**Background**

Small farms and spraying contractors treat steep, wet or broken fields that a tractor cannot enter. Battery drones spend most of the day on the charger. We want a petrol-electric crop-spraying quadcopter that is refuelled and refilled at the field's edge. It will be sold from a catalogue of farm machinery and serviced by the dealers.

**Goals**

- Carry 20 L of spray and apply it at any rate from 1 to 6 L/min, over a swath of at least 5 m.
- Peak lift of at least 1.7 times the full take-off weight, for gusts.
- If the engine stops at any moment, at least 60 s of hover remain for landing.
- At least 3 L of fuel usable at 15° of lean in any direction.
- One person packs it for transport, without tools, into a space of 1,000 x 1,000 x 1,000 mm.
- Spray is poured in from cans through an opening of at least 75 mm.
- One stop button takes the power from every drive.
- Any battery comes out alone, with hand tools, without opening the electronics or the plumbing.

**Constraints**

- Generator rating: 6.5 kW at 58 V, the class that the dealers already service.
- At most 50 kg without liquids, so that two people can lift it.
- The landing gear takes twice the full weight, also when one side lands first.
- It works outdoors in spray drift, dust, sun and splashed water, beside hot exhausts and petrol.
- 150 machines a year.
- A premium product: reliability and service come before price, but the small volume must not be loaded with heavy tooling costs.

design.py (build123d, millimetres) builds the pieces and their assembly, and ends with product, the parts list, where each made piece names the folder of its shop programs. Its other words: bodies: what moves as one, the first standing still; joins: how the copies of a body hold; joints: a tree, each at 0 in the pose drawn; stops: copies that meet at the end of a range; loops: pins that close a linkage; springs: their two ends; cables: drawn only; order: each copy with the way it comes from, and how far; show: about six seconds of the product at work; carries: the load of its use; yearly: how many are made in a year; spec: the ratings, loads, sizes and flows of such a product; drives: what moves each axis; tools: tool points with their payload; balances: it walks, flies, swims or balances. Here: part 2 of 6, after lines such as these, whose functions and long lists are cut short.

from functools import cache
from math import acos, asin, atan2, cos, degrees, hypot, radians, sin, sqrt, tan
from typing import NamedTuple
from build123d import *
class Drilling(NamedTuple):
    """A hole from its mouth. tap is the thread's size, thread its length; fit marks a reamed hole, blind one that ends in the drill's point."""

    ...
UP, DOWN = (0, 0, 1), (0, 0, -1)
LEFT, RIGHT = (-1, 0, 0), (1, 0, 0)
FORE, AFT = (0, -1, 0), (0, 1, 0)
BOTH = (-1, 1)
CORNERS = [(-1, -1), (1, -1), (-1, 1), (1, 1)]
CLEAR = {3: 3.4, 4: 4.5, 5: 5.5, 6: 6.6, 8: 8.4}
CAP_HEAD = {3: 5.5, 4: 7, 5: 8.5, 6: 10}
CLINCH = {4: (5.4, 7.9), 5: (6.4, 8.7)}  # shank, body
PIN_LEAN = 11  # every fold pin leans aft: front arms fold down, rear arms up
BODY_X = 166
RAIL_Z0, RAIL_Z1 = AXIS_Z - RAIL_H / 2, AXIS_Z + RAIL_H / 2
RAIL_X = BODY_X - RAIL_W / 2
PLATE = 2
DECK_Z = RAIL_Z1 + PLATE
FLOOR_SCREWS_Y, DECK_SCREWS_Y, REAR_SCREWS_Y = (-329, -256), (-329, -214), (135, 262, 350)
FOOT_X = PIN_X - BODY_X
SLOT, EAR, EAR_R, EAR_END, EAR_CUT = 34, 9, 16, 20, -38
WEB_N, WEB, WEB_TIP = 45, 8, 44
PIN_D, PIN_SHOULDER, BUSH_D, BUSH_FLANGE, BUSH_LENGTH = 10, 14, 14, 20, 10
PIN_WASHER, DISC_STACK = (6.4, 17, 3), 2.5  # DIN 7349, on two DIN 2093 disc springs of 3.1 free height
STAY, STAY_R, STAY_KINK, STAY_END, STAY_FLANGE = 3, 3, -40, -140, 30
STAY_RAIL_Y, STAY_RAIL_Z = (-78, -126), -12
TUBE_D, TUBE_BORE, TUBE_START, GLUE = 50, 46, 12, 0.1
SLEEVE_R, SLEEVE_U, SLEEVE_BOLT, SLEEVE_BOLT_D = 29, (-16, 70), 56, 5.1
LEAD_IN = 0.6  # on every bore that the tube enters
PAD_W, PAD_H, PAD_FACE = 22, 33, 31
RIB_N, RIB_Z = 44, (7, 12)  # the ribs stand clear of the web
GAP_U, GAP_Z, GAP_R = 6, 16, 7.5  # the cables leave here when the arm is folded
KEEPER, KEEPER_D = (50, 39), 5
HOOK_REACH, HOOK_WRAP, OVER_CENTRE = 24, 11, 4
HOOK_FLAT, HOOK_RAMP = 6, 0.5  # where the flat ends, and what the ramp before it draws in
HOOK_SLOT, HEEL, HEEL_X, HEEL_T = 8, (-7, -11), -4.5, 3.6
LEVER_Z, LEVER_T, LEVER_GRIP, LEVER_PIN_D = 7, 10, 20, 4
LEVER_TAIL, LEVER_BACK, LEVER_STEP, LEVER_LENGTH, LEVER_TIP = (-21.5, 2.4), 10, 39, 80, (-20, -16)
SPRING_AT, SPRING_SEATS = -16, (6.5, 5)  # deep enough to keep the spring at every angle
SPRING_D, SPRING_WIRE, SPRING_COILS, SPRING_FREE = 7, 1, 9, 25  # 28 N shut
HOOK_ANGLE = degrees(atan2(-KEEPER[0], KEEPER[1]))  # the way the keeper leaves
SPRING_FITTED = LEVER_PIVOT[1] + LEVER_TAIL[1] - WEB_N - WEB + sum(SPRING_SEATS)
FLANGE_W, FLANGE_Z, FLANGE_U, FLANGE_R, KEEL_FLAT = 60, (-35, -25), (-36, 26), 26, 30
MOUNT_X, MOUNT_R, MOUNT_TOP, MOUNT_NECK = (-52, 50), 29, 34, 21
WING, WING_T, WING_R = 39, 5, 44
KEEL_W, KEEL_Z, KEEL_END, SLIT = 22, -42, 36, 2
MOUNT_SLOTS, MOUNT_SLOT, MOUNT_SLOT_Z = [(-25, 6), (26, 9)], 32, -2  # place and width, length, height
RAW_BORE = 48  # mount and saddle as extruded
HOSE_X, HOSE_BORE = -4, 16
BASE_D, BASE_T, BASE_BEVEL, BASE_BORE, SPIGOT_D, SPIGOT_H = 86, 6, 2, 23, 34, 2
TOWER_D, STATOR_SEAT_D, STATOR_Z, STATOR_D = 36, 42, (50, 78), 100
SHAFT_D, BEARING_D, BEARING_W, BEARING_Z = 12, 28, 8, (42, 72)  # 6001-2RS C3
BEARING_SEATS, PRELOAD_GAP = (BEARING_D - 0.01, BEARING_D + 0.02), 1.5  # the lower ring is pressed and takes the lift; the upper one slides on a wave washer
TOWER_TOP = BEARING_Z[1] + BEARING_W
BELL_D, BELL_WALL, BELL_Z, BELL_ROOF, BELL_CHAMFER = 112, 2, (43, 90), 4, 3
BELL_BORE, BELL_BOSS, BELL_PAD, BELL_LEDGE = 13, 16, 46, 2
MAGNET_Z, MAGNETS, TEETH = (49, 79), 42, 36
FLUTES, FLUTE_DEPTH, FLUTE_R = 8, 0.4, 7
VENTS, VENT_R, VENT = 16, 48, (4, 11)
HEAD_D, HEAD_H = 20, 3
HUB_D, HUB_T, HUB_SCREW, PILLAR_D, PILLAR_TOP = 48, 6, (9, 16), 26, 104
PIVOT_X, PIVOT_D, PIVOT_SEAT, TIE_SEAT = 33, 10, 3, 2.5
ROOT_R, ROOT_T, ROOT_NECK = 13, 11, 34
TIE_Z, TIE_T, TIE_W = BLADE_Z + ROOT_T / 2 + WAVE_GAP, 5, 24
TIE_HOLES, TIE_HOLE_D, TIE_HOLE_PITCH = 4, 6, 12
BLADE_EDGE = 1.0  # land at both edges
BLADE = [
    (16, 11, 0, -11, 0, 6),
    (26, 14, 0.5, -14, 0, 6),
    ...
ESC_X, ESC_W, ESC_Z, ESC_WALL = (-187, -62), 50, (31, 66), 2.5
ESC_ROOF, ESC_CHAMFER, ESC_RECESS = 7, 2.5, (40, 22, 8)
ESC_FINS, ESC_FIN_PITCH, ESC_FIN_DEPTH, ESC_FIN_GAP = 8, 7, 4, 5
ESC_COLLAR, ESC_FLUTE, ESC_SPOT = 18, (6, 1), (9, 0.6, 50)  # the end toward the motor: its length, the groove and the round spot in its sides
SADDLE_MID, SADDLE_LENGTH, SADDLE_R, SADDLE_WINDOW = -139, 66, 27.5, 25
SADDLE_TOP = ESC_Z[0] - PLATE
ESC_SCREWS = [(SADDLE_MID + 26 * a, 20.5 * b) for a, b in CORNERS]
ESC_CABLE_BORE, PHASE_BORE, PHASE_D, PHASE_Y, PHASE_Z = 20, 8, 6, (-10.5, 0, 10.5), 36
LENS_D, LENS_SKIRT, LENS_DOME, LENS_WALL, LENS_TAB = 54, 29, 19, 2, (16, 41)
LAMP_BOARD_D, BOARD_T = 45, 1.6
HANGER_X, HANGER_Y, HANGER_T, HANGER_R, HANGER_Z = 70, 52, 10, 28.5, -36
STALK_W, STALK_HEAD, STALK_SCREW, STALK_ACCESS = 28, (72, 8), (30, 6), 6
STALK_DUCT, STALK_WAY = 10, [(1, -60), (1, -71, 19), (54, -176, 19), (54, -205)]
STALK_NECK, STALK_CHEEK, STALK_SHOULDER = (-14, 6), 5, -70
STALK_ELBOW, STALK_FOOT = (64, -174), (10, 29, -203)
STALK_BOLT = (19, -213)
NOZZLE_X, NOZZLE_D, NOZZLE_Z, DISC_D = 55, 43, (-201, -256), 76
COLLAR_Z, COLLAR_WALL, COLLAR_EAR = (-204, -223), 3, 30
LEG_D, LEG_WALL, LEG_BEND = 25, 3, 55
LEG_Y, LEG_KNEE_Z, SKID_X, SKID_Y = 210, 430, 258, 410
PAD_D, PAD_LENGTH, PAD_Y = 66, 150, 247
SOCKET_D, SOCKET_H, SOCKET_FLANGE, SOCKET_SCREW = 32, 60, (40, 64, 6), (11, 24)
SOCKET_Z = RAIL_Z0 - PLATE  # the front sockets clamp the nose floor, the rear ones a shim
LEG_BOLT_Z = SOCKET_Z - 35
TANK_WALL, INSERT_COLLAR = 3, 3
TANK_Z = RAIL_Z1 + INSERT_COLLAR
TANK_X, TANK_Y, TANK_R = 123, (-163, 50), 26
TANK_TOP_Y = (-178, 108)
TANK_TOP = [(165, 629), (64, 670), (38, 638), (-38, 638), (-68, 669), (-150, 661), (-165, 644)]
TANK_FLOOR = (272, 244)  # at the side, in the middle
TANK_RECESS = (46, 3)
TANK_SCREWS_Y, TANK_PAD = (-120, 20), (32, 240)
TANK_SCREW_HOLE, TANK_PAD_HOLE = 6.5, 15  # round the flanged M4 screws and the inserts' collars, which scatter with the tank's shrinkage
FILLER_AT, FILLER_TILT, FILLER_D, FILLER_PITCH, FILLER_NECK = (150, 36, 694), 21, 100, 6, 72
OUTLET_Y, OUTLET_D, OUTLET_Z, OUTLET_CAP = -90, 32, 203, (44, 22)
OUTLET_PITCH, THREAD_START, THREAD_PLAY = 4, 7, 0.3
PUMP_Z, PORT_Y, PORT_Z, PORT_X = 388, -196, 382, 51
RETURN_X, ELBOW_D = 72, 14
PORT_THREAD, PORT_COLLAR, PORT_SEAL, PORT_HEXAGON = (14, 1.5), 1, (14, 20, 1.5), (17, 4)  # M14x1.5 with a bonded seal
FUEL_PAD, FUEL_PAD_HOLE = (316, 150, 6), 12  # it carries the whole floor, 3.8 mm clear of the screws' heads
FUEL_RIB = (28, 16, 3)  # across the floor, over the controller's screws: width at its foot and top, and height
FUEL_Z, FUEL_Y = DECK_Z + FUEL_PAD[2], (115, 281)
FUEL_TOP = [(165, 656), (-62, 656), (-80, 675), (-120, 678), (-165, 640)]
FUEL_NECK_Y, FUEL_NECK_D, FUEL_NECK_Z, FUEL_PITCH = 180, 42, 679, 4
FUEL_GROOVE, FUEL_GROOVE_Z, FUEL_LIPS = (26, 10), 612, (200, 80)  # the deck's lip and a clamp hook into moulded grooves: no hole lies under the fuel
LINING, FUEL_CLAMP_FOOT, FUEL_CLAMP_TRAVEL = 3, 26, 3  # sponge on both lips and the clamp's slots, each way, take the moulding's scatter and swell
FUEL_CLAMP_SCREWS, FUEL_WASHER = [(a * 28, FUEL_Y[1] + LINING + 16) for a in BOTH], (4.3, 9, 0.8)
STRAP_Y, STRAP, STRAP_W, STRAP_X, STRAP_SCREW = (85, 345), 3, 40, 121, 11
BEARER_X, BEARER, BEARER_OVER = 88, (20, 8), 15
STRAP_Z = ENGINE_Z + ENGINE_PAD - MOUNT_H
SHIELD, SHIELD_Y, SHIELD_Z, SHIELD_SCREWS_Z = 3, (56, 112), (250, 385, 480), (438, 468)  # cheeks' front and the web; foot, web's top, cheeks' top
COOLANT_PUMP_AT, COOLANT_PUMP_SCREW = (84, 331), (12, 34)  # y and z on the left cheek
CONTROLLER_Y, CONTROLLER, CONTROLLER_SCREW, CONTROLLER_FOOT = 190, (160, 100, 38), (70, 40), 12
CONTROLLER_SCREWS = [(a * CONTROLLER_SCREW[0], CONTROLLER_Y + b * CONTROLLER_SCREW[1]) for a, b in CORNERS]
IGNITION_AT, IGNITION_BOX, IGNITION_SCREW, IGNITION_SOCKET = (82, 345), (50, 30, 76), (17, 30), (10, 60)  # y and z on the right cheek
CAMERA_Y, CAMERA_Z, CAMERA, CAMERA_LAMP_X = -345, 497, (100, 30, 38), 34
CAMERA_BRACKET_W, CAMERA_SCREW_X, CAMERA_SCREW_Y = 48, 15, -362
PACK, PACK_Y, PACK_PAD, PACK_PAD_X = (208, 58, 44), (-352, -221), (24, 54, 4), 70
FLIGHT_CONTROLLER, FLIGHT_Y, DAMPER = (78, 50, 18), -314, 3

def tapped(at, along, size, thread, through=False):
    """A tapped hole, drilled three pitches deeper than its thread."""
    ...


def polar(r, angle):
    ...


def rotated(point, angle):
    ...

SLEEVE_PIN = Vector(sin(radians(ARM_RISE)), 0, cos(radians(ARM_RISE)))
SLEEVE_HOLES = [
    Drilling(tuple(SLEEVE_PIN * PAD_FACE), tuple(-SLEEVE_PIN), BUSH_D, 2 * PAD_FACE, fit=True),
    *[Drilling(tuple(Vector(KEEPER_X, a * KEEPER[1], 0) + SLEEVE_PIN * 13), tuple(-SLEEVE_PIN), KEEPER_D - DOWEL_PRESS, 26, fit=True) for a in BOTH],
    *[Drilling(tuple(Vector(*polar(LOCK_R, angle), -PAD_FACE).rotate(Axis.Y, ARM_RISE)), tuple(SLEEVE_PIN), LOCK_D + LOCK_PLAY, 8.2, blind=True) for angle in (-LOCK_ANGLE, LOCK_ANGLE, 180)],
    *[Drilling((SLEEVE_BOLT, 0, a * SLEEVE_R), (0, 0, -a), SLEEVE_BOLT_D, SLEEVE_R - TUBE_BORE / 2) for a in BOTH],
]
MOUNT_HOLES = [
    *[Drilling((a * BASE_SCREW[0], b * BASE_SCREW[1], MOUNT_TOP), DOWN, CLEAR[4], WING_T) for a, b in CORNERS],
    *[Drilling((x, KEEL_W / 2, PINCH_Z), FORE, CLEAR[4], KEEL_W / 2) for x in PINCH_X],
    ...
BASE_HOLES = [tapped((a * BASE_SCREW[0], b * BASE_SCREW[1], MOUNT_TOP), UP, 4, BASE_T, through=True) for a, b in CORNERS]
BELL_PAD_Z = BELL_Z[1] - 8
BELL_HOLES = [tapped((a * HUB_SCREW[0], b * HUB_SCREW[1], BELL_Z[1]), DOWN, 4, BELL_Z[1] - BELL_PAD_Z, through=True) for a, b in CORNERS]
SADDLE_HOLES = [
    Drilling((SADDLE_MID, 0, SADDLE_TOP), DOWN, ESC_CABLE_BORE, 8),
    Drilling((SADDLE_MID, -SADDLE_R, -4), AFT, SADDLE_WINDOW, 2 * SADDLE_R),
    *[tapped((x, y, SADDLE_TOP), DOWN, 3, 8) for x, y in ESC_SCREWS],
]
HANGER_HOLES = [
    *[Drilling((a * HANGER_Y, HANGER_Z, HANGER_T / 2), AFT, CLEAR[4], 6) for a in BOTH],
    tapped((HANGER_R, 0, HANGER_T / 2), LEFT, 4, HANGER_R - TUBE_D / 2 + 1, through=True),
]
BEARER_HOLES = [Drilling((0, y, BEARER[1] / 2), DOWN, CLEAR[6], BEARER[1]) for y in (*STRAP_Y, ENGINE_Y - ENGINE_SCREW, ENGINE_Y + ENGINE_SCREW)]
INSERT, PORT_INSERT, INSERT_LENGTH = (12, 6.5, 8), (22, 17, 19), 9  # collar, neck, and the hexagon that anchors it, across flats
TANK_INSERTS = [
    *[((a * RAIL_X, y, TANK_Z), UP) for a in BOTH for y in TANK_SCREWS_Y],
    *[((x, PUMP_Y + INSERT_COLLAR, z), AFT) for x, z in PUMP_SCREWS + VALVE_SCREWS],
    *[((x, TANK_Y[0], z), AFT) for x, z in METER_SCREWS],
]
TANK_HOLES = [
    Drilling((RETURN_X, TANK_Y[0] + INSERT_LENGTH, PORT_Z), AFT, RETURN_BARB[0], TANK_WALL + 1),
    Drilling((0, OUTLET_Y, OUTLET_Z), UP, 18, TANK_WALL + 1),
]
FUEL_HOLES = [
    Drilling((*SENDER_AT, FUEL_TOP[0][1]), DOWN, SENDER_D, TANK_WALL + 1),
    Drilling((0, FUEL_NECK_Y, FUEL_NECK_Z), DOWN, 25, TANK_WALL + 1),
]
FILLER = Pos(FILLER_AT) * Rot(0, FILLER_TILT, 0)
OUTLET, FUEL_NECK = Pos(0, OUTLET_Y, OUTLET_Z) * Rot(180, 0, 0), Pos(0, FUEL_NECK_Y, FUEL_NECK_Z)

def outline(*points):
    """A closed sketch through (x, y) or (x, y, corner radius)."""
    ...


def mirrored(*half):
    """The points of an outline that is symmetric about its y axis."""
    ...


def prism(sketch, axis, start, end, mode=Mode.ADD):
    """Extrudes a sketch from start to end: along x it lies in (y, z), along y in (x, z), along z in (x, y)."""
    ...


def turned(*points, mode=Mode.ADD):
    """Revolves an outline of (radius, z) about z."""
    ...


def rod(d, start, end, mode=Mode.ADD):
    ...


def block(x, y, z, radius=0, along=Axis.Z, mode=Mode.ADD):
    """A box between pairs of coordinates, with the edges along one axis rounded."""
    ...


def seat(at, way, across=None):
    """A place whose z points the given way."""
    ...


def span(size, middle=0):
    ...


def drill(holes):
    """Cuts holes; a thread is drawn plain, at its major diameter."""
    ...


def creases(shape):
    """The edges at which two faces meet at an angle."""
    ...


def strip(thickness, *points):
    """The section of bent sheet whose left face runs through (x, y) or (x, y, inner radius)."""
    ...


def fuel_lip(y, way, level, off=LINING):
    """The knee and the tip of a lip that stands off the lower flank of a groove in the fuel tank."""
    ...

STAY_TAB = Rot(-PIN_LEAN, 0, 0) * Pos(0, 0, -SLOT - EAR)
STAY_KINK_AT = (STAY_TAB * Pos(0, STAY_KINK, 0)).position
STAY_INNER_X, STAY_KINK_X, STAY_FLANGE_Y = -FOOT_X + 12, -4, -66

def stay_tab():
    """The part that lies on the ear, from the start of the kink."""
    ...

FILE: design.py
def stay_plate():
    """The level part, from the end of the kink to the start of the flange's bend."""
    start, edge = STAY_KINK_AT.Y - (STAY_R + STAY) * tan(radians(PIN_LEAN / 2)), -FOOT_X + STAY + STAY_R
    return outline((STAY_KINK_X, start), (STAY_INNER_X, start), (STAY_INNER_X, STAY_FLANGE_Y, 2), (edge, STAY_FLANGE_Y), (edge, STAY_END), (edge + 4, STAY_END, 3))


def stay_flange():
    """The upright part in (y, z), from the end of its bend."""
    foot, top = STAY_KINK_AT.Z + STAY_R, STAY_KINK_AT.Z + STAY_FLANGE
    with BuildSketch() as flange:
        add(outline((STAY_END, foot), (STAY_FLANGE_Y, foot), (STAY_FLANGE_Y, top, 5), (STAY_END, top, 5)))
        with Locations([(y, STAY_RAIL_Z) for y in STAY_RAIL_Y]):
            Circle(CLEAR[5] / 2 + 0.25, mode=Mode.SUBTRACT)
    return flange.sketch


@cache
def bracket_stay():
    level = STAY_KINK_AT.Z
    kink_y = STAY_KINK_AT.Y - (STAY_R + STAY) * tan(radians(PIN_LEAN / 2))
    with BuildPart() as stay:
        prism(stay_plate(), "z", level - STAY, level)
        face = Plane.XZ.offset(-kink_y) * outline((STAY_INNER_X, level - STAY), (STAY_KINK_X, level - STAY), (STAY_KINK_X, level), (STAY_INNER_X, level))
        revolve(face, Axis((0, kink_y, level - STAY - STAY_R), LEFT), PIN_LEAN)
        extrude(STAY_TAB * stay_tab(), -STAY)
        edge = -FOOT_X + STAY + STAY_R
        face = Plane.YZ.offset(edge) * outline((STAY_END, level - STAY), (STAY_FLANGE_Y, level - STAY), (STAY_FLANGE_Y, level), (STAY_END, level))
        revolve(face, Axis((edge, 0, level + STAY_R), AFT), 90)
        prism(stay_flange(), "x", -FOOT_X, -FOOT_X + STAY)
    return stay.part


def make_right_stay():
    return bracket_stay()


def make_left_stay():
    with BuildPart() as stay:
        add(mirror(bracket_stay(), Plane.YZ, mode=Mode.PRIVATE))
    return stay.part


def sleeve_section():
    """As extruded: the tube's seat is bored afterwards."""
    with BuildSketch() as section:
        Circle(SLEEVE_R)
        RectangleRounded(PAD_W, 2 * PAD_H, 1)
        with Locations((0, sum(FLANGE_Z) / 2)):
            RectangleRounded(FLANGE_W, FLANGE_Z[1] - FLANGE_Z[0], 0.5)
        with Locations([(0, a * sum(RIB_Z) / 2) for a in BOTH]):
            RectangleRounded(2 * RIB_N, RIB_Z[1] - RIB_Z[0], 0.5)
        Circle(TUBE_BORE / 2, mode=Mode.SUBTRACT)
    return section.sketch


def sleeve_side():
    """The sleeve seen from the side: of ridge and flange only pads stay, with faces square to the pin."""
    def on_pad(x, a):
        return (x, (a * PAD_FACE - x * SLEEVE_PIN.X) / SLEEVE_PIN.Z)

    start, end, level = FLANGE_U[0] - 1, SLEEVE_U[1] + 1, (PAD_FACE - SLEEVE_R * SLEEVE_PIN.Z) / SLEEVE_PIN.X
    return outline(on_pad(start, 1), (level, SLEEVE_R), (end, SLEEVE_R), (end, -SLEEVE_R), (FLANGE_U[1], -SLEEVE_R, 6), on_pad(FLANGE_U[1] - 6, -1), on_pad(start, -1))


def sleeve_gap():
    """The cables' way out; behind it only the flange's side of the barrel runs on."""
    start = FLANGE_U[0] - 20
    return outline((start, -GAP_Z), (GAP_U, -GAP_Z, GAP_R), (GAP_U, GAP_Z, GAP_R), (SLEEVE_U[0], GAP_Z), (SLEEVE_U[0], 2 * PAD_H), (start, 2 * PAD_H))


def flange_plan():
    """What stays of the flange: the track of the lock's pin, and a flat for the bolt's nut."""
    wide, end = FLANGE_W / 2 + 0.5, SLEEVE_U[1] + 1
    half = [(FLANGE_U[0], wide, FLANGE_R), (FLANGE_U[1], wide, 5), (FLANGE_U[1], KEEL_FLAT / 2, 5.5), (end, KEEL_FLAT / 2)]
    return outline(*half, *[(x, -y, *r) for x, y, *r in half[::-1]])


def tube_seat(d, mouth, length):
    """Bores along x from the mouth, with a lead-in; the length is negative toward -x."""
    way, r = Vector(length, 0, 0).normalized(), d / 2
    add(Plane((mouth, 0, 0), z_dir=way) * Solid.revolve(Plane.XZ * outline((0, 0), (r + LEAD_IN, 0), (r, LEAD_IN), (r, abs(length)), (0, abs(length))).face(), 360, Axis.Z), mode=Mode.SUBTRACT)


def make_root_sleeve():
    with BuildPart() as sleeve:
        prism(sleeve_section(), "x", FLANGE_U[0], SLEEVE_U[1])
        prism(sleeve_side(), "y", *span(2 * WEB_N + 2), Mode.INTERSECT)
        for a in BOTH:
            block((FLANGE_U[0], TUBE_START), (a * SLEEVE_R, a * 50), span(2 * GAP_Z), mode=Mode.SUBTRACT)  # the ribs stop short of the pin
        prism(sleeve_gap(), "y", *span(2 * WEB_N), Mode.SUBTRACT)
        for start, end, top in ((FLANGE_U[0], 0, -GAP_Z), (0, SLEEVE_U[1], FLANGE_Z[1] + 0.5)):
            with BuildSketch(Plane.XY.offset(top)):
                with Locations(((start + end) / 2, 0)):
                    Rectangle(end - start, 2 * WEB_N)
                add(flange_plan(), mode=Mode.SUBTRACT)
            extrude(amount=FLANGE_Z[0] - top, mode=Mode.SUBTRACT)
        tube_seat(TUBE_D + 2 * GLUE, SLEEVE_U[1], TUBE_START - SLEEVE_U[1])  # the tube stops on its shoulder, and the bolt clocks it
        drill(SLEEVE_HOLES)
    return sleeve.part


def make_hinge_bush():
    bore, seat, flange = PIN_D / 2 + 0.015, BUSH_D / 2 + 0.02, SLOT - PAD_FACE - 0.05
    with BuildPart() as bush:
        turned((bore, -BUSH_LENGTH), (seat - 0.5, -BUSH_LENGTH), (seat, -BUSH_LENGTH + 1), (seat, 0), (BUSH_FLANGE / 2, 0),
               (BUSH_FLANGE / 2, flange - 0.4), (BUSH_FLANGE / 2 - 0.4, flange), (bore + 0.4, flange), (bore, flange - 0.4))
    return bush.part


PIN_TOP, PIN_HEAD = SLOT + EAR + 1, (17, 3)  # the head stands clear of the ear
PIN_LENGTH, SHOULDER_LENGTH = PIN_TOP + SLOT + EAR + STAY + DISC_STACK, PIN_TOP - SLOT
PIN_HOLE = tapped((0, 0, -PIN_LENGTH), UP, 6, 12)


PIN_PLAY = 0.03


def hinge_pin(stock=0):
    """Disc springs draw its shoulder onto the bush, and take up the end play. stock: left for grinding."""
    r, shoulder = ((d - PIN_PLAY) / 2 + stock for d in (PIN_D, PIN_SHOULDER))
    with BuildPart() as pin:
        turned((0, -PIN_LENGTH), (r - stock - 0.5, -PIN_LENGTH), (r, -PIN_LENGTH + 1 + 2 * stock), (r, -SHOULDER_LENGTH), (shoulder - stock - 0.3, -SHOULDER_LENGTH),
               (shoulder, 0.3 + stock - SHOULDER_LENGTH), (shoulder, 0), (PIN_HEAD[0] / 2, 0), (PIN_HEAD[0] / 2, PIN_HEAD[1] - 1), (PIN_HEAD[0] / 2 - 1, PIN_HEAD[1]), (0, PIN_HEAD[1]))
        drill([PIN_HOLE])
    return pin.part


def make_hinge_pin():
    return hinge_pin()


def hook_face(angle, relief=0):
    """The hook's flat face, at an angle from the keeper of the latched arm."""
    square = HOOK_REACH * cos(radians(OVER_CENTRE)) + KEEPER_D / 2 + 0.01
    return polar(square / cos(radians(angle + OVER_CENTRE)) + relief, HOOK_ANGLE + angle)


def lever_plan():
    """The hook lever about its pivot. The hook's nose is the lead-in."""
    root, grip, normal = hook_face(1), HOOK_REACH + KEEPER_D / 2, HOOK_ANGLE - OVER_CENTRE
    seat = KEEPER_D / 2 + 0.1
    throat = Vector(root) + Vector(rotated((-seat, seat), normal))
    shank = throat - Vector(polar(HOOK_REACH - 9, normal))
    heel, tip = [(-HOOK_SLOT, y) for y in HEEL], [(LEVER_LENGTH, y) for y in LEVER_TIP]
    with BuildSketch() as plan:
        with BuildLine():
            Polyline(root, hook_face(-HOOK_FLAT), hook_face(-HOOK_WRAP, HOOK_RAMP), hook_face(-HOOK_WRAP, HOOK_RAMP + 1.2), polar(grip + 11, HOOK_ANGLE + 11), (LEVER_STEP - 3, -19), *tip,
                     (LEVER_STEP - 3, -9), (2, LEVER_BACK), (LEVER_TAIL[0], LEVER_BACK), LEVER_TAIL, (-6, LEVER_TAIL[1]), (-4, -3), *heel, (-2, HEEL[1]), (2, -5), shank, throat)
            RadiusArc(throat, root, seat)
        make_face()
        for corner, radius in [((LEVER_STEP - 3, -19), 8), ((LEVER_STEP - 3, -9), 20), ((2, LEVER_BACK), 10), ((-6, LEVER_TAIL[1]), 3), ((-4, -3), 3), ((2, -5), 3), (tuple(shank)[:2], 3),
                               *[(corner, 1.5) for corner in tip]]:
            fillet(plan.vertices().sort_by_distance((*corner, 0))[0], radius)
    return plan.sketch


def heel_relief():
    return outline((-30, -30), (HEEL_X, -30), (HEEL_X, 0, 3), (-30, 0))


LEVER_HOLE = Drilling((0, 0, LEVER_T / 2), DOWN, LEVER_PIN_D + 0.03, LEVER_T, fit=True)
LEVER_SPRING_SEAT = Drilling((SPRING_AT, LEVER_TAIL[1], 0), AFT, SPRING_D + 0.5, SPRING_SEATS[1])


def make_latch_lever():
    with BuildPart() as lever:
        prism(lever_plan(), "z", *span(LEVER_GRIP))
        for a in BOTH:
            block((-30, LEVER_STEP), span(80), (a * LEVER_T / 2, a * LEVER_GRIP), mode=Mode.SUBTRACT)
            prism(heel_relief(), "z", a * HEEL_T / 2, a * LEVER_GRIP, Mode.SUBTRACT)  # the heel meets the flat between the slot's round corners
        drill([LEVER_HOLE, LEVER_SPRING_SEAT])
    return lever.part


def make_latch_spring():
    with BuildPart() as spring:
        with BuildSketch():
            Circle(SPRING_D / 2)
            Circle(SPRING_D / 2 - SPRING_WIRE, mode=Mode.SUBTRACT)
        extrude(amount=SPRING_FITTED)
    return spring.part


# Rotor drive

def mount_section():
    with BuildSketch() as section:
        Circle(MOUNT_R)
        wing = MOUNT_TOP - WING_T
        add(outline(*mirrored((KEEL_W / 2, KEEL_Z, 2), (KEEL_W / 2, 0), (MOUNT_NECK, 0), (MOUNT_NECK, wing, 2), (WING, wing, 1), (WING, MOUNT_TOP, 1))))
        Circle(RAW_BORE / 2, mode=Mode.SUBTRACT)
    return section.sketch


def mount_slots():
    with BuildSketch() as slots:
        for x, wide in MOUNT_SLOTS:
            with Locations((x, MOUNT_SLOT_Z)):
                SlotOverall(MOUNT_SLOT, wide, rotation=90)
    return slots.sketch


def mount_table():
    """What stays of the wings, under the motor."""
    with BuildSketch() as table:
        Circle(WING_R)
        Rectangle(140, 2 * MOUNT_NECK + 4)
        fillet([v for v in table.vertices() if abs(v.X) < WING_R and v.Y], 5.5)
    return table.sketch


SPIGOT_SEAT = Drilling((0, 0, MOUNT_TOP), DOWN, SPIGOT_D + 0.1, SPIGOT_H + 0.5)
HOSE_HOLE = Drilling((HOSE_X, 0, KEEL_Z), UP, HOSE_BORE, 20)

def make_motor_mount():
    with BuildPart() as mount:
        prism(mount_section(), "x", *MOUNT_X)
        tube_seat(TUBE_D, MOUNT_X[0], MOUNT_X[1] - MOUNT_X[0])
        block(MOUNT_X, span(SLIT), (KEEL_Z, 0), mode=Mode.SUBTRACT)
        block((KEEL_END, MOUNT_X[1]), span(KEEL_W), (KEEL_Z, -MOUNT_R), mode=Mode.SUBTRACT)  # the lamp's tab shows behind it
        with BuildSketch(Plane.XY.offset(MOUNT_TOP)):
            Rectangle(120, 100)
            add(mount_table(), mode=Mode.SUBTRACT)
        extrude(amount=-WING_T - 1, mode=Mode.SUBTRACT)
        prism(mount_slots(), "y", *span(2 * MOUNT_R + 2), Mode.SUBTRACT)
        drill([SPIGOT_SEAT, HOSE_HOLE, *MOUNT_HOLES])
    return mount.part


def make_motor_base():
    (tight, free), land, foot, flange = (d / 2 for d in BEARING_SEATS), BASE_BORE / 2, MOUNT_TOP - SPIGOT_H, MOUNT_TOP + BASE_T
    with BuildPart() as base:
        turned((tight + 0.5, foot), (SPIGOT_D / 2 - 0.5, foot), (SPIGOT_D / 2, foot + 0.5), (SPIGOT_D / 2, MOUNT_TOP), (BASE_D / 2, MOUNT_TOP), (BASE_D / 2, flange - BASE_BEVEL),
               (BASE_D / 2 - BASE_BEVEL, flange), (STATOR_SEAT_D / 2, flange, 1), (STATOR_SEAT_D / 2, STATOR_Z[0]), (TOWER_D / 2 - 0.025, STATOR_Z[0]), (TOWER_D / 2 - 0.025, TOWER_TOP - 1),
               (TOWER_D / 2 - 1, TOWER_TOP), (free + 0.5, TOWER_TOP), (free, TOWER_TOP - 0.5), (free, BEARING_Z[1] - PRELOAD_GAP), (land, BEARING_Z[1] - PRELOAD_GAP),
               (land, BEARING_Z[0] + BEARING_W), (tight, BEARING_Z[0] + BEARING_W), (tight, foot + 0.5))
        drill(BASE_HOLES)
    return base.part


SHAFT_FOOT = BEARING_Z[0] + 0.3
SHAFT_HOLE = tapped((0, 0, SHAFT_FOOT), UP, 5, 12)


SHAFT_SEATS = (SHAFT_D + 0.006, BELL_BORE + 0.04)  # k5 for the bearings, and the press in the bell


def motor_shaft(stock=0):
    """stock: left for grinding."""
    (r, tight), top = (d / 2 + stock for d in SHAFT_SEATS), BELL_Z[1]
    with BuildPart() as shaft:
        turned((0, SHAFT_FOOT), (r - stock - 0.5, SHAFT_FOOT), (r, SHAFT_FOOT + 1 + 2 * stock), (r, TOWER_TOP + 0.2 + 2 * stock),
               (tight, TOWER_TOP + 1.2 + 2 * stock), (tight, top), (HEAD_D / 2 - 0.02, top),
               (HEAD_D / 2 - 0.02, top + HEAD_H - 0.5), (HEAD_D / 2 - 0.5, top + HEAD_H), (0, top + HEAD_H))
        drill([SHAFT_HOLE])
    return shaft.part


def make_motor_shaft():
    return motor_shaft()


SPACER_LENGTH = BEARING_Z[1] - BEARING_Z[0] - BEARING_W


def make_bearing_spacer():
    r = SHAFT_D / 2 + 0.1
    with BuildPart() as spacer:
        turned((r, 0), (7.7, 0), (7.7, SPACER_LENGTH), (r + 0.4, SPACER_LENGTH), (r, SPACER_LENGTH - 0.4))
    return spacer.part


def bell_vent():
    with BuildSketch() as vent:
        with Locations((VENT_R, 0)):
            SlotOverall(VENT[1], VENT[0], rotation=90)
    return vent.sketch


def make_motor_bell():
    r, bore, top, roof = BELL_D / 2, BELL_D / 2 - BELL_WALL, BELL_Z[1], BELL_Z[1] - BELL_ROOF
    with BuildPart() as bell:
        turned((bore + 0.5, BELL_Z[0]), (r, BELL_Z[0]), (r, top - BELL_CHAMFER), (r - BELL_CHAMFER, top), (BELL_BORE / 2 + 0.5, top), (BELL_BORE / 2, top - 0.5),
               (BELL_BORE / 2, TOWER_TOP), (BELL_BOSS / 2, TOWER_TOP), (BELL_BOSS / 2, BELL_PAD_Z), (BELL_PAD / 2, BELL_PAD_Z), (BELL_PAD / 2, roof),
               (bore - BELL_LEDGE, roof), (bore - BELL_LEDGE, MAGNET_Z[1]), (bore, MAGNET_Z[1]), (bore, BELL_Z[0] + 0.5))
        with PolarLocations(r + FLUTE_R - FLUTE_DEPTH, FLUTES):
            Cylinder(FLUTE_R, 2 * top + 2, mode=Mode.SUBTRACT)
        with BuildSketch(Plane.XY.offset(roof)):
            with PolarLocations(0, VENTS, start_angle=180 / VENTS):
                add(bell_vent())
        extrude(amount=BELL_ROOF, mode=Mode.SUBTRACT)
        drill(BELL_HOLES)
    return bell.part


HUB_HOLES = (
    [Drilling((0, 0, BELL_Z[1] + HUB_T), DOWN, HEAD_D + 0.05, HUB_T)],
    [Drilling((a * PIVOT_X, 0, PILLAR_TOP), DOWN, PIVOT_D + 0.05, PIVOT_SEAT) for a in BOTH],
    [tapped((a * PIVOT_X, 0, PILLAR_TOP), DOWN, 6, PILLAR_TOP - BELL_Z[1], through=True) for a in BOTH],
    [Drilling((a * HUB_SCREW[0], b * HUB_SCREW[1], BELL_Z[1] + HUB_T), DOWN, CLEAR[4], HUB_T) for a, b in CORNERS],
)


def hub_plan():
    with BuildSketch() as plan:
        Circle(HUB_D / 2)
        SlotCenterToCenter(2 * PIVOT_X, PILLAR_D)
        fillet([v for v in plan.vertices() if abs(v.X) < HUB_D / 2 and v.Y], 8)
    return plan.sketch


def make_propeller_hub():
    with BuildPart() as hub:
        prism(hub_plan(), "z", BELL_Z[1], BELL_Z[1] + HUB_T)
        with BuildSketch(Plane.XY.offset(BELL_Z[1])):
            with GridLocations(2 * PIVOT_X, 0, 2, 1):
                Circle(PILLAR_D / 2)
        extrude(amount=PILLAR_TOP - BELL_Z[1])
        for holes in HUB_HOLES:
            drill(holes)
    return hub.part


TIE_SEATS = [Drilling((a * PIVOT_X, 0, 0), UP, PIVOT_D + 0.05, TIE_SEAT) for a in BOTH]  # the sleeves are held at both ends


def tie_blank():
    with BuildPart() as tie:
        with BuildSketch():
            SlotCenterToCenter(2 * PIVOT_X, TIE_W)
            with GridLocations(2 * PIVOT_X, 0, 2, 1):
                Circle(CLEAR[6] / 2, mode=Mode.SUBTRACT)
            with GridLocations(TIE_HOLE_PITCH, 0, TIE_HOLES, 1):
                Circle(TIE_HOLE_D / 2, mode=Mode.SUBTRACT)
        extrude(amount=TIE_T)
    return tie.part


def make_hub_tie():
    with BuildPart() as tie:
        add(tie_blank())
        drill(TIE_SEATS)
    return tie.part


PIVOT_LENGTH = TIE_Z + TIE_SEAT - PILLAR_TOP + PIVOT_SEAT


def make_pivot_sleeve():
    r = PIVOT_D / 2 - 0.02
    with BuildPart() as sleeve:
        turned((3.1, 0), (r, 0), (r, PIVOT_LENGTH - 0.5), (r - 0.5, PIVOT_LENGTH), (3.1, PIVOT_LENGTH))
    return sleeve.part


def blade_faces(row, hand):
    """The points of the upper and the lower face at one station, from the leading to the trailing edge."""
    x, lead_y, lead_z, trail_y, trail_z, thick = row
    camber = 0.03 * max(lead_y - trail_y - 24, 0)
    faces = []
    for side in (1, -1):
        points = []
        for t in (0, 0.04, 0.13, 0.3, 0.5, 0.72, 0.9, 1):
            half = BLADE_EDGE / 2 + (thick - BLADE_EDGE) * 1.3 * sqrt(t) * (1 - t)
            points.append(Vector(x, hand * (lead_y + (trail_y - lead_y) * t), lead_z + (trail_z - lead_z) * t + 4 * camber * t * (1 - t) + side * half))
        faces.append(points)
    return faces


def blade_section(row, hand):
    upper, lower = blade_faces(row, hand)
    curves = [Edge.make_spline(points, parameters=list(range(len(points)))) for points in (upper, lower[::-1])]
    return Face(Wire([curves[0], Edge.make_line(upper[-1], lower[-1]), curves[1], Edge.make_line(lower[0], upper[0])]))


def root_plan():
    with BuildSketch() as plan:
        Circle(ROOT_R)
        add(outline((0, -ROOT_R), (ROOT_NECK, -ROOT_R, 3), (ROOT_NECK, ROOT_R, 3), (0, ROOT_R)))
    return plan.sketch


def blade_rows(count=40):
    """Rows at close steps, on curves that pass through the given ones without overshoot."""
    rates = [[(v - u) / (b[0] - a[0]) for u, v in zip(a, b)] for a, b in zip(BLADE, BLADE[1:])]
    slopes = [rates[0], *[[2 * p * q / (p + q) if p * q > 0 else 0 for p, q in zip(a, b)] for a, b in zip(rates, rates[1:])], rates[-1]]
    rows = []
    for i in range(count + 1):
        x = BLADE[0][0] + (BLADE[-1][0] - BLADE[0][0]) * (1 - cos(radians(180 * i / count)) + i / count) / 3
        k = min(sum(row[0] <= x for row in BLADE), len(BLADE) - 1) - 1
        step = BLADE[k + 1][0] - BLADE[k][0]
        t = (x - BLADE[k][0]) / step
        rows.append([(1 + 2 * t) * (1 - t) ** 2 * a + t * (1 - t) ** 2 * step * p + t * t * (3 - 2 * t) * b + t * t * (t - 1) * step * q
                     for a, b, p, q in zip(BLADE[k], BLADE[k + 1], slopes[k], slopes[k + 1])])
    return rows


@cache
def blade(hand):
    """A bought carbon blade. Its root is solid laminate round a steel bush, drawn as one"""
    with BuildPart() as part:
        loft([blade_section(row, hand) for row in blade_rows()])
        extrude(root_plan(), ROOT_T / 2, both=True, taper=2)
        Hole(PIVOT_D / 2 + 0.1)
    return part.part


def make_clockwise_blade():
    return blade(-1)


def make_anticlockwise_blade():
    return blade(1)


def saddle_section():
    with BuildSketch() as section:
        Circle(SADDLE_R)
        add(outline(*mirrored((ESC_W / 2 - 0.5, 5), (ESC_W / 2 - 0.5, SADDLE_TOP, 1))))
        Circle(RAW_BORE / 2, mode=Mode.SUBTRACT)
    return section.sketch


def make_controller_saddle():  # the grommet through its cable hole and the tube's places it while the glue cures
    with BuildPart() as saddle:
        prism(saddle_section(), "x", *span(SADDLE_LENGTH, SADDLE_MID))
        tube_seat(TUBE_D + 2 * GLUE, SADDLE_MID - SADDLE_LENGTH / 2, SADDLE_LENGTH)
        drill(SADDLE_HOLES)
    return saddle.part


def case_plan():
    return outline((ESC_X[0], -ESC_W / 2, 3), (ESC_X[1], -ESC_W / 2, 6), (ESC_X[1], ESC_W / 2, 6), (ESC_X[0], ESC_W / 2, 3))


def case_room(gap=0):
    """The room for the board, round the four screw bosses."""
    front, rear, side = ESC_X[0] + ESC_RECESS[2] + ESC_WALL + gap, ESC_X[1] - ESC_WALL - gap, ESC_W / 2 - ESC_WALL - gap
    waist, (first, second) = side - 6, sorted({x for x, y in ESC_SCREWS})
    half = [(front, waist, 5.5), (first + 4, waist, 6), (first + 12, side, 6), (second - 12, side, 6), (second - 4, waist, 6), (second + 4, waist, 6), (second + 12, side, 6), (rear, side, 5.5)]
    return outline(*half, *[(x, -y, r) for x, y, r in half[::-1]])


ESC_GROOVES = [ESC_X[0] + 8 + ESC_FIN_PITCH * k for k in range(ESC_FINS)] + [ESC_X[1] - ESC_COLLAR - 12, ESC_X[1] - ESC_COLLAR]
ESC_RECESS_Z = sum(ESC_Z) / 2 - 2
CASE_COUNTERBORES = [Drilling((x, y, ESC_Z[1]), DOWN, CAP_HEAD[3] + 1, ESC_FIN_DEPTH + 2) for x, y in ESC_SCREWS]
CASE_HOLES = [Drilling((x, y, ESC_Z[0]), UP, CLEAR[3], ESC_Z[1] - ESC_Z[0] - ESC_FIN_DEPTH - 1) for x, y in ESC_SCREWS]
PHASE_HOLES = [Drilling((ESC_X[1], y, PHASE_Z), LEFT, PHASE_BORE, ESC_WALL + 1) for y in PHASE_Y]
CASE_FLUTES = [(ESC_X[1] - ESC_COLLAR, a * (ESC_W / 2 + ESC_FLUTE[0] / 2 - ESC_FLUTE[1])) for a in BOTH]
CASE_SPOTS = [Drilling((ESC_X[1] - ESC_COLLAR / 2 - 1, a * ESC_W / 2, ESC_SPOT[2]), (0, -a, 0), *ESC_SPOT[:2]) for a in BOTH]


def make_controller_case():
    with BuildPart() as case:
        prism(case_plan(), "z", *ESC_Z)
        chamfer(case.edges().group_by(Axis.Z)[-1], ESC_CHAMFER)
        prism(case_room(), "z", ESC_Z[0], ESC_Z[1] - ESC_ROOF, Mode.SUBTRACT)
        with Locations([(x, 0, ESC_Z[1]) for x in ESC_GROOVES]):
            Box(ESC_FIN_GAP, ESC_W, 2 * ESC_FIN_DEPTH, mode=Mode.SUBTRACT)
        block((ESC_X[0], ESC_X[0] + ESC_RECESS[2]), span(ESC_RECESS[0]), span(ESC_RECESS[1], ESC_RECESS_Z), 3.5, Axis.X, Mode.SUBTRACT)
        for at in CASE_FLUTES:
            rod(ESC_FLUTE[0], (*at, ESC_Z[0]), (*at, ESC_Z[1]), Mode.SUBTRACT)
        for holes in (CASE_COUNTERBORES, CASE_HOLES, PHASE_HOLES, CASE_SPOTS):
            drill(holes)
    return case.part


def make_controller_floor():
    with BuildPart() as floor:
        with BuildSketch():
            add(case_plan())
            with Locations(ESC_SCREWS):
                Circle(CLEAR[3] / 2, mode=Mode.SUBTRACT)
            with Locations((SADDLE_MID, 0)):
                Circle(ESC_CABLE_BORE / 2, mode=Mode.SUBTRACT)
        extrude(amount=PLATE)
    return floor.part


LENS_SEAT = -3


def lens_outside():
    """The lamp along z from the mount's end: skirt, rim, dome and the tab that shines downward."""
    skirt = TUBE_D / 2 - GLUE
    with BuildPart() as lens:
        turned((0, -LENS_SKIRT), (skirt - 0.4, -LENS_SKIRT), (skirt, 0), (LENS_D / 2, 0), (LENS_D / 2 - 0.1, 2), (LENS_D / 2 - 3.5, 2),
               (LENS_D / 2 - 5, LENS_DOME, 10), (0, LENS_DOME))
        with BuildSketch():
            with Locations((LENS_TAB[1] / 2 + 11, 0)):
                RectangleRounded(LENS_TAB[1] - 22, LENS_TAB[0], 3)
        extrude(amount=3.5, taper=3)
    return lens.part


def lens_room():
    r = LAMP_BOARD_D / 2
    with BuildPart() as room:
        turned((0, -LENS_SKIRT), (r + 0.5, -LENS_SKIRT), (r + 0.15, LENS_SEAT), (r - 1, LENS_SEAT), (LENS_D / 2 - 5 - LENS_WALL + 0.2, LENS_DOME - LENS_WALL, 8), (0, LENS_DOME - LENS_WALL))
    return room.part


def make_lamp_lens():
    with BuildPart() as lens:
        add(lens_outside())
        add(lens_room(), mode=Mode.SUBTRACT)
    return lens.part


def make_lamp_board():
    with BuildPart() as board:
        with BuildSketch():
            Circle(LAMP_BOARD_D / 2)
        extrude(amount=BOARD_T)
    return board.part


# Radiator hanger and nozzle stalk

HANGER_BORE = TUBE_D + 4 * GLUE


def hanger_blank():
    with BuildPart() as hanger:
        with BuildSketch():
            Circle(HANGER_R)
            for a in BOTH:
                add(outline((a * 20, -5), (a * (HANGER_Y - 8), HANGER_Z + 6, 3), (a * (HANGER_Y + 8), HANGER_Z + 6, 2), (a * (HANGER_Y + 8), HANGER_Z, 2), (a * (HANGER_Y - 11), HANGER_Z, 5), (a * 14, -11)))
            Circle(HANGER_BORE / 2, mode=Mode.SUBTRACT)
        extrude(amount=HANGER_T)
    return hanger.part


def make_radiator_hanger():
    with BuildPart() as hanger:
        add(hanger_blank())
        turned((0, 0), (HANGER_BORE / 2 + LEAD_IN, 0), (HANGER_BORE / 2, LEAD_IN), (0, LEAD_IN), mode=Mode.SUBTRACT)
        drill(HANGER_HOLES)
    return hanger.part


def stalk_side():
    """The cranked body in (x, z)."""
    with BuildSketch() as side:
        with BuildLine():
            Polyline((STALK_NECK[0], STALK_SHOULDER), (STALK_NECK[1], STALK_SHOULDER), STALK_ELBOW, STALK_FOOT[1:], (STALK_FOOT[0], STALK_FOOT[2]))
            ThreePointArc((STALK_FOOT[0], STALK_FOOT[2]), (13, -140), (STALK_NECK[0], STALK_SHOULDER))
        make_face()
    return side.sketch


def stalk_core(access):
    """The walls between the cheeks, round the duct for hose and lead. access: with the driver's way to the outer screw"""
    with BuildSketch() as core:
        add(stalk_side())
        add(strip(STALK_DUCT, *STALK_WAY), mode=Mode.SUBTRACT)
        if access:
            with Locations((STALK_SCREW[0], 0)):
                Rectangle(STALK_ACCESS, -2 * NOZZLE_Z[1], mode=Mode.SUBTRACT)
        rims = [list(face.outer_wire().order_edges()) for face in core.faces()]
        for tip in [a @ 1 for rim in rims for a, b in zip(rim, rim[1:] + rim[:1]) if (a % 1).get_angle(b % 0) > 120]:
            fillet(core.vertices().sort_by_distance(tip)[0], 0.6)
    return core.sketch


def make_nozzle_stalk():
    head, inner = KEEL_Z - STALK_HEAD[1], STALK_W / 2 - STALK_CHEEK
    with BuildPart() as stalk:
        prism(stalk_core(False), "y", -inner, inner - STALK_ACCESS)
        prism(stalk_core(True), "y", inner - STALK_ACCESS, inner)
        block(span(STALK_HEAD[0]), span(STALK_W), (head, KEEL_Z), 5)
        fork = outline((STALK_FOOT[0], STALK_FOOT[2]), (STALK_FOOT[0], COLLAR_Z[1], 5), (STALK_FOOT[1], COLLAR_Z[1], 5), STALK_FOOT[1:])
        for a in BOTH:
            cheek = (a * STALK_W / 2, a * inner)
            prism(stalk_side(), "y", *cheek)
            block(STALK_NECK, cheek, (STALK_SHOULDER, head))
            prism(fork, "y", *cheek)
        block(span(STALK_DUCT, HOSE_X), span(2 * inner), (head, KEEL_Z), mode=Mode.SUBTRACT)
        drill([Drilling((a * STALK_SCREW[0], a * STALK_SCREW[1], KEEL_Z), DOWN, CLEAR[4], STALK_HEAD[1]) for a in BOTH])
        drill([Drilling((STALK_BOLT[0], -STALK_W / 2, STALK_BOLT[1]), AFT, CLEAR[5], STALK_W)])
    return stalk.part


def make_nozzle_collar():
    with BuildPart() as collar:
        with BuildSketch(Plane.XY.offset(COLLAR_Z[1])):
            add(outline(*[(x, a * (STALK_W / 2 - STALK_CHEEK), 2) for x, a in ((STALK_FOOT[0], -1), (NOZZLE_X, -1), (NOZZLE_X, 1), (STALK_FOOT[0], 1))]))
            with Locations((NOZZLE_X, 0)):
                Circle(NOZZLE_D / 2 + COLLAR_WALL)
                RectangleRounded(COLLAR_EAR + 5, 12, 2, align=(Align.MIN, Align.CENTER))
                Circle(NOZZLE_D / 2, mode=Mode.SUBTRACT)
                Rectangle(2 * COLLAR_EAR, SLIT, align=(Align.MIN, Align.CENTER), mode=Mode.SUBTRACT)
        extrude(amount=COLLAR_Z[0] - COLLAR_Z[1])
        drill([Drilling((x, -STALK_W / 2, STALK_BOLT[1]), AFT, CLEAR[size], STALK_W) for x, size in ((STALK_BOLT[0], 5), (NOZZLE_X + COLLAR_EAR, 3))])
    return collar.part


# Landing gear

SOCKET_FLOOR = SOCKET_Z - SOCKET_FLANGE[2]
SKID_PATH = [(RAIL_X, -LEG_Y, SOCKET_FLOOR), (RAIL_X, -LEG_Y, LEG_KNEE_Z), (SKID_X, -SKID_Y, PAD_D / 2),
             (SKID_X, SKID_Y, PAD_D / 2), (RAIL_X, LEG_Y, LEG_KNEE_Z), (RAIL_X, LEG_Y, SOCKET_FLOOR)]
SKID_HOLES = [Drilling((RAIL_X - LEG_D / 2, a * LEG_Y, LEG_BOLT_Z), RIGHT, CLEAR[5], LEG_D) for a in BOTH]
SOCKET_HOLE = Drilling((-SOCKET_D / 2, 0, LEG_BOLT_Z - SOCKET_Z), RIGHT, CLEAR[5], SOCKET_D)
SOCKET_SCREWS = [Drilling((a * SOCKET_SCREW[0], b * SOCKET_SCREW[1], 0), DOWN, CLEAR[5], SOCKET_FLANGE[2]) for a, b in CORNERS]
SOCKET_BORE = LEG_D + 0.3


def make_skid():
    with BuildPart() as skid:
        with BuildLine():
            FilletPolyline(*SKID_PATH, radius=LEG_BEND)
        with BuildSketch(Plane(SKID_PATH[0])):
            Circle(LEG_D / 2)
            Circle(LEG_D / 2 - LEG_WALL, mode=Mode.SUBTRACT)
        sweep()
        drill(SKID_HOLES)
    return skid.part


def make_leg_socket():
    with BuildPart() as socket:
        with BuildSketch():
            RectangleRounded(*SOCKET_FLANGE[:2], 6)
        extrude(amount=-SOCKET_FLANGE[2])
        with BuildSketch():
            Circle(SOCKET_D / 2)
        extrude(amount=-SOCKET_H)
        turned((0, -SOCKET_FLANGE[2]), (SOCKET_BORE / 2, -SOCKET_FLANGE[2]), (SOCKET_BORE / 2, -SOCKET_H + 1), (SOCKET_BORE / 2 + 1, -SOCKET_H), (0, -SOCKET_H), mode=Mode.SUBTRACT)
        drill([SOCKET_HOLE, *SOCKET_SCREWS])
    return socket.part


def make_socket_shim():
    with BuildPart() as shim:
        with BuildSketch():
            RectangleRounded(*SOCKET_FLANGE[:2], 6)
            with GridLocations(2 * SOCKET_SCREW[0], 2 * SOCKET_SCREW[1], 2, 2):
                Circle(CLEAR[5] / 2, mode=Mode.SUBTRACT)
        extrude(amount=PLATE)
    return shim.part


def make_foot_pad():
    with BuildPart() as pad:
        with BuildSketch():
            Circle(PAD_D / 2)
            Circle(LEG_D / 2, mode=Mode.SUBTRACT)
        extrude(amount=PAD_LENGTH / 2, both=True)
    return pad.part


# Tanks

def tank_top(points, floor, y, inset, ribs=()):
    """A tank's section drawn out along y, with every edge rounded."""
    with BuildPart() as top:
        section = outline(*[(*p, 10) for p in [(points[-1][0], floor), *ribs, (points[0][0], floor), *points]])
        prism(offset(section, -inset, mode=Mode.PRIVATE) if inset else section, "y", y[0] + inset, y[1] - inset)
        fillet(creases(top.part), 8 - inset)
    return top.part


def tank_neck(d, length, inset):
    """A neck that ends at z = 0."""
    with BuildPart() as neck:
        turned((0, -inset), (d / 2 - inset, -inset, 5 - inset), (d / 2 - inset, -length + inset), (0, -length + inset))
    return neck.part


def neck_thread(d, pitch, turns=2, play=0):
    """The coarse right-hand ridge on a neck that ends at z = 0, or with play the groove for it."""
    r, high, root, crest = d / 2, 0.35 * pitch + play, 0.36 * pitch + play / 2, 0.1 * pitch + play / 2
    with BuildPart() as ridge:
        path = Edge.make_helix(pitch, pitch, r)
        with BuildSketch(Plane.XZ):
            add(outline((r - 0.3, -root), (r + high, -crest), (r + high, crest), (r - 0.3, root)))
        sweep(path=path, is_frenet=True)
    return [Plane((0, 0, -THREAD_START - k * pitch), AFT, DOWN) * ridge.part for k in range(turns)]


@cache
def spray_tank_form(inset):
    """The spray tank's outside, or its inside at one wall's inset."""
    with BuildPart() as well:
        half, deep = TANK_RECESS
        plan = outline(*mirrored((half - 4, TANK_Y[0] + deep, 12), (half + 4, TANK_Y[0], 12), (TANK_X, TANK_Y[0], TANK_R), (TANK_X, TANK_Y[1], TANK_R)))
        prism(offset(plan, -inset, mode=Mode.PRIVATE) if inset else plan, "z", TANK_FLOOR[1] - 10, TANK_Z + 20)
        side = TANK_X + 10
        low = TANK_FLOOR[1] + inset
        floor = outline((-side, low + (TANK_FLOOR[0] - TANK_FLOOR[1]) * side / TANK_X), (0, low, 150), (side, low + (TANK_FLOOR[0] - TANK_FLOOR[1]) * side / TANK_X), (side, 700), (-side, 700))
        prism(floor, "y", -300, 300, Mode.INTERSECT)
        fillet([e for e in creases(well.part) if e.center().Z < TANK_Z], 9 - inset)
    with BuildPart() as form:
        add(well.part)
        add(tank_top(TANK_TOP, TANK_Z, TANK_TOP_Y, inset))
        fillet(creases(form.part), 4 + inset)
        add(OUTLET * tank_neck(OUTLET_D, 60, inset))
        fillet(creases(form.part), 8 + inset)
        add(FILLER * tank_neck(FILLER_D, FILLER_NECK + 20, inset))
        fillet(creases(form.part), 1.5 + inset)
        if not inset:
            add([FILLER * turn for turn in neck_thread(FILLER_D, FILLER_PITCH)] + [OUTLET * turn for turn in neck_thread(OUTLET_D, OUTLET_PITCH)])
    return form.part


FILLER_BORE = FILLER_D - 16


def insert_body(collar, neck, across, proud):
    """An insert's outside, with the tank's face at z = 0: the plastic grips its neck and hexagon."""
    with BuildPart() as body:
        rod(collar, (0, 0, 0), (0, 0, proud))
        rod(neck, (0, 0, 0), (0, 0, -TANK_WALL))
        hexagon(across, -INSERT_LENGTH, -TANK_WALL)
    return body.part


def insert_boss(across):
    """The skin that the powder lays over an insert, inside the tank, and the bead at its foot."""
    with BuildPart() as boss:
        hexagon(across, -INSERT_LENGTH, -TANK_WALL)
        offset(amount=TANK_WALL)
        with BuildSketch(Plane.XY.offset(0.5 - TANK_WALL)):
            RegularPolygon(across / 2, 6, major_radius=False)
            offset(amount=TANK_WALL + 1.7)
        extrude(amount=-2.5, taper=45)
    return boss.part


RETURN_PORT = seat((RETURN_X, TANK_Y[0], PORT_Z), FORE, RIGHT)
MOULDED_IN = [*[(seat(at, -Vector(way), RIGHT), INSERT, INSERT_COLLAR) for at, way in TANK_INSERTS], (RETURN_PORT, PORT_INSERT, PORT_COLLAR)]


def make_spray_tank():
    """Its inserts are moulded in and blind: under the liquid only outlet and return open the wall."""
    with BuildPart() as tank:
        add(spray_tank_form(0))
        add(spray_tank_form(TANK_WALL), mode=Mode.SUBTRACT)
        add([at * insert_boss(sizes[2]) for at, sizes, proud in MOULDED_IN])
        add([at * insert_body(*sizes, proud) for at, sizes, proud in MOULDED_IN], mode=Mode.SUBTRACT)
        with Locations(FILLER):
            Cylinder(FILLER_BORE / 2, 2 * TANK_WALL + 2, mode=Mode.SUBTRACT)
        drill(TANK_HOLES)
    return tank.part


def make_tank_pad():  # spreads the full tank's weight along the rail
    with BuildPart() as pad:
        with BuildSketch():
            RectangleRounded(*TANK_PAD, 4)
            with GridLocations(0, TANK_SCREWS_Y[1] - TANK_SCREWS_Y[0], 1, 2):
                Circle(TANK_PAD_HOLE / 2, mode=Mode.SUBTRACT)
        extrude(amount=INSERT_COLLAR)
    return pad.part


def fuel_groove(length, inset):
    """A groove with flanks at 45 degrees, along x and sunk along z."""
    wide, deep = FUEL_GROOVE
    with BuildPart() as groove:
        with BuildSketch(Plane.XY.offset(-1)):
            SlotCenterToCenter(length, wide + 2 + 2 * inset * tan(radians(22.5)))
        extrude(amount=deep + 1, taper=45)
        fillet(groove.edges().group_by(Axis.Z)[-1], 4 + inset)
    return groove.part


@cache
def fuel_tank_form(inset):
    foot, top, high = FUEL_RIB
    ribs = [(a * CONTROLLER_SCREW[0] + x / 2, FUEL_Z + z) for a in BOTH for x, z in ((-foot, 0), (-top, high), (top, high), (foot, 0))]
    with BuildPart() as form:
        add(tank_top(FUEL_TOP, FUEL_Z, FUEL_Y, inset, ribs))
        for y, way, length in zip(FUEL_Y, (1, -1), FUEL_LIPS):
            add(seat((0, y + way * inset, FUEL_GROOVE_Z), (0, way, 0), RIGHT) * fuel_groove(length, inset), mode=Mode.SUBTRACT)
        fillet(creases(form.part), 6 - inset)
        add(FUEL_NECK * tank_neck(FUEL_NECK_D, 50, inset))
        fillet(creases(form.part), 1.5 + inset)
        if not inset:
            add([FUEL_NECK * turn for turn in neck_thread(FUEL_NECK_D, FUEL_PITCH)])
    return form.part


def make_fuel_tank():
    with BuildPart() as tank:
        add(fuel_tank_form(0))
        add(fuel_tank_form(TANK_WALL), mode=Mode.SUBTRACT)
        drill(FUEL_HOLES)
    return tank.part


def make_fuel_pad():
    with BuildPart() as pad:
        with BuildSketch():
            with Locations((0, sum(FUEL_Y) / 2)):
                RectangleRounded(*FUEL_PAD[:2], 4)
            with Locations(CONTROLLER_SCREWS, [(a * RAIL_X, y) for a in BOTH for y in REAR_SCREWS_Y if y < FUEL_Y[1]]):
                Circle(FUEL_PAD_HOLE / 2, mode=Mode.SUBTRACT)
        extrude(amount=FUEL_PAD[2])
    return pad.part

def make_fuel_clamp():
    y = FUEL_Y[1] + LINING
    with BuildPart() as clamp:
        prism(strip(PLATE, (y + FUEL_CLAMP_FOOT, DECK_Z), (y, DECK_Z, PLATE), *fuel_lip(FUEL_Y[1], -1, 0)), "x", *span(FUEL_LIPS[1]))
        with BuildSketch(Plane.XY.offset(DECK_Z)):
            with Locations(FUEL_CLAMP_SCREWS):
                SlotCenterToCenter(2 * FUEL_CLAMP_TRAVEL, CLEAR[4], rotation=90)
        extrude(amount=PLATE, mode=Mode.SUBTRACT)
    return clamp.part


def fuel_lining(end):
    """The sponge strip between the tank and its front or rear lip."""
    y, way = FUEL_Y[end], (1, -1)[end]
    with BuildPart() as lining:
        prism(strip(LINING, *[(y, FUEL_Z + 2), *fuel_lip(y, way, 0, 0)][::-way]), "x", *span(FUEL_LIPS[end]))
    return lining.part


# Generator cradle

def make_cradle_strap():
    top, low = RAIL_Z0, STRAP_Z
    with BuildPart() as strap:
        leg = STRAP_X - STRAP
        prism(strip(STRAP, (-BODY_X, top), (-leg, top, STRAP), (-leg, low, STRAP), (leg, low, STRAP), (leg, top, STRAP), (BODY_X, top)), "y", *span(STRAP_W))
        drill([Drilling((a * RAIL_X, b * STRAP_SCREW, top), DOWN, CLEAR[5] + 0.5, STRAP) for a, b in CORNERS])
        drill([Drilling((a * BEARER_X, 0, low), DOWN, CLEAR[6], STRAP) for a in BOTH])
        drill([Drilling((a * STRAP_X, 0, z), (-a, 0, 0), CLINCH[5][0], STRAP) for a in BOTH for z in SHIELD_SCREWS_Z])
    return strap.part


def make_engine_bearer():
    with BuildPart() as bearer:
        with BuildSketch(Plane.XZ.offset(BEARER_OVER - STRAP_Y[0])):
            Rectangle(*BEARER)
        extrude(amount=STRAP_Y[0] - STRAP_Y[1] - 2 * BEARER_OVER)
        drill(BEARER_HOLES)
    return bearer.part


def shield_cheek(side):
    """A cheek in (y, z), ahead of its bend: the left one carries the coolant pump, the right one the ignition unit."""
    (front, web), (foot, waist, top) = SHIELD_Y, SHIELD_Z
    (y, z), (dy, dz) = (COOLANT_PUMP_AT, COOLANT_PUMP_SCREW) if side < 0 else (IGNITION_AT, IGNITION_SCREW)
    with BuildSketch() as cheek:
        add(outline((web - SHIELD, foot), (web - SHIELD, top, 8), (STRAP_Y[0] - STRAP_W / 2, top, 8), (front, waist, 20), (front, foot + 35, 10)))
        with Locations([(STRAP_Y[0], high) for high in SHIELD_SCREWS_Z]):
            Circle(CLEAR[5] / 2, mode=Mode.SUBTRACT)
        with Locations([(y + a * dy, z - side * a * dz) for a in BOTH]):
            Circle(CLEAR[4] / 2, mode=Mode.SUBTRACT)
        if side > 0:
            with Locations((y, z)):
                SlotOverall(IGNITION_SOCKET[1] + 1, IGNITION_SOCKET[0] + 1, rotation=90, mode=Mode.SUBTRACT)
    return cheek.sketch


def make_heat_shield():  # a bright channel that keeps the mufflers' heat from tank, pump and ignition
    web = SHIELD_Y[1]
    with BuildPart() as shield:
        prism(strip(SHIELD, (STRAP_X, web - SHIELD - 1), (STRAP_X, web, SHIELD), (-STRAP_X, web, SHIELD), (-STRAP_X, web - SHIELD - 1)), "z", *SHIELD_Z[:2])
        for a in BOTH:
            prism(shield_cheek(a), "x", a * STRAP_X, a * (STRAP_X + SHIELD))
    return shield.part


# Nose equipment

FLOOR_Z = RAIL_Z0 - PLATE
HATCH_Z, PACK_Z = FLOOR_Z - PLATE, FLOOR_Z + PACK_PAD[2]
CAMERA_BRACKET_END = (CAMERA_SCREW_Y - 9, CAMERA_Z - 9)


def make_camera_bracket():
    with BuildPart() as bracket:
        back = CAMERA_Y + PLATE
        prism(strip(PLATE, (CAMERA_BRACKET_END[0], HATCH_Z), (back, HATCH_Z, PLATE), (back, CAMERA_BRACKET_END[1])), "x", *span(CAMERA_BRACKET_W))
        drill([Drilling((a * CAMERA_SCREW_X, CAMERA_SCREW_Y, HATCH_Z), DOWN, CLEAR[4], PLATE) for a in BOTH])
        drill([Drilling((a * CAMERA_SCREW_X, back, CAMERA_Z), FORE, CLEAR[4], PLATE) for a in BOTH])
    return bracket.part


def make_battery_pad():
    with BuildPart() as pad:
        with BuildSketch():
            RectangleRounded(*PACK_PAD[:2], 3)
            Circle(CLEAR[4] / 2, mode=Mode.SUBTRACT)
        extrude(amount=PACK_PAD[2])
    return pad.part


def make_damping_pad():
    with BuildPart() as pad:
        with BuildSketch():
            RectangleRounded(FLIGHT_CONTROLLER[0] - 8, FLIGHT_CONTROLLER[1] - 8, 3)
        extrude(amount=DAMPER)
    return pad.part
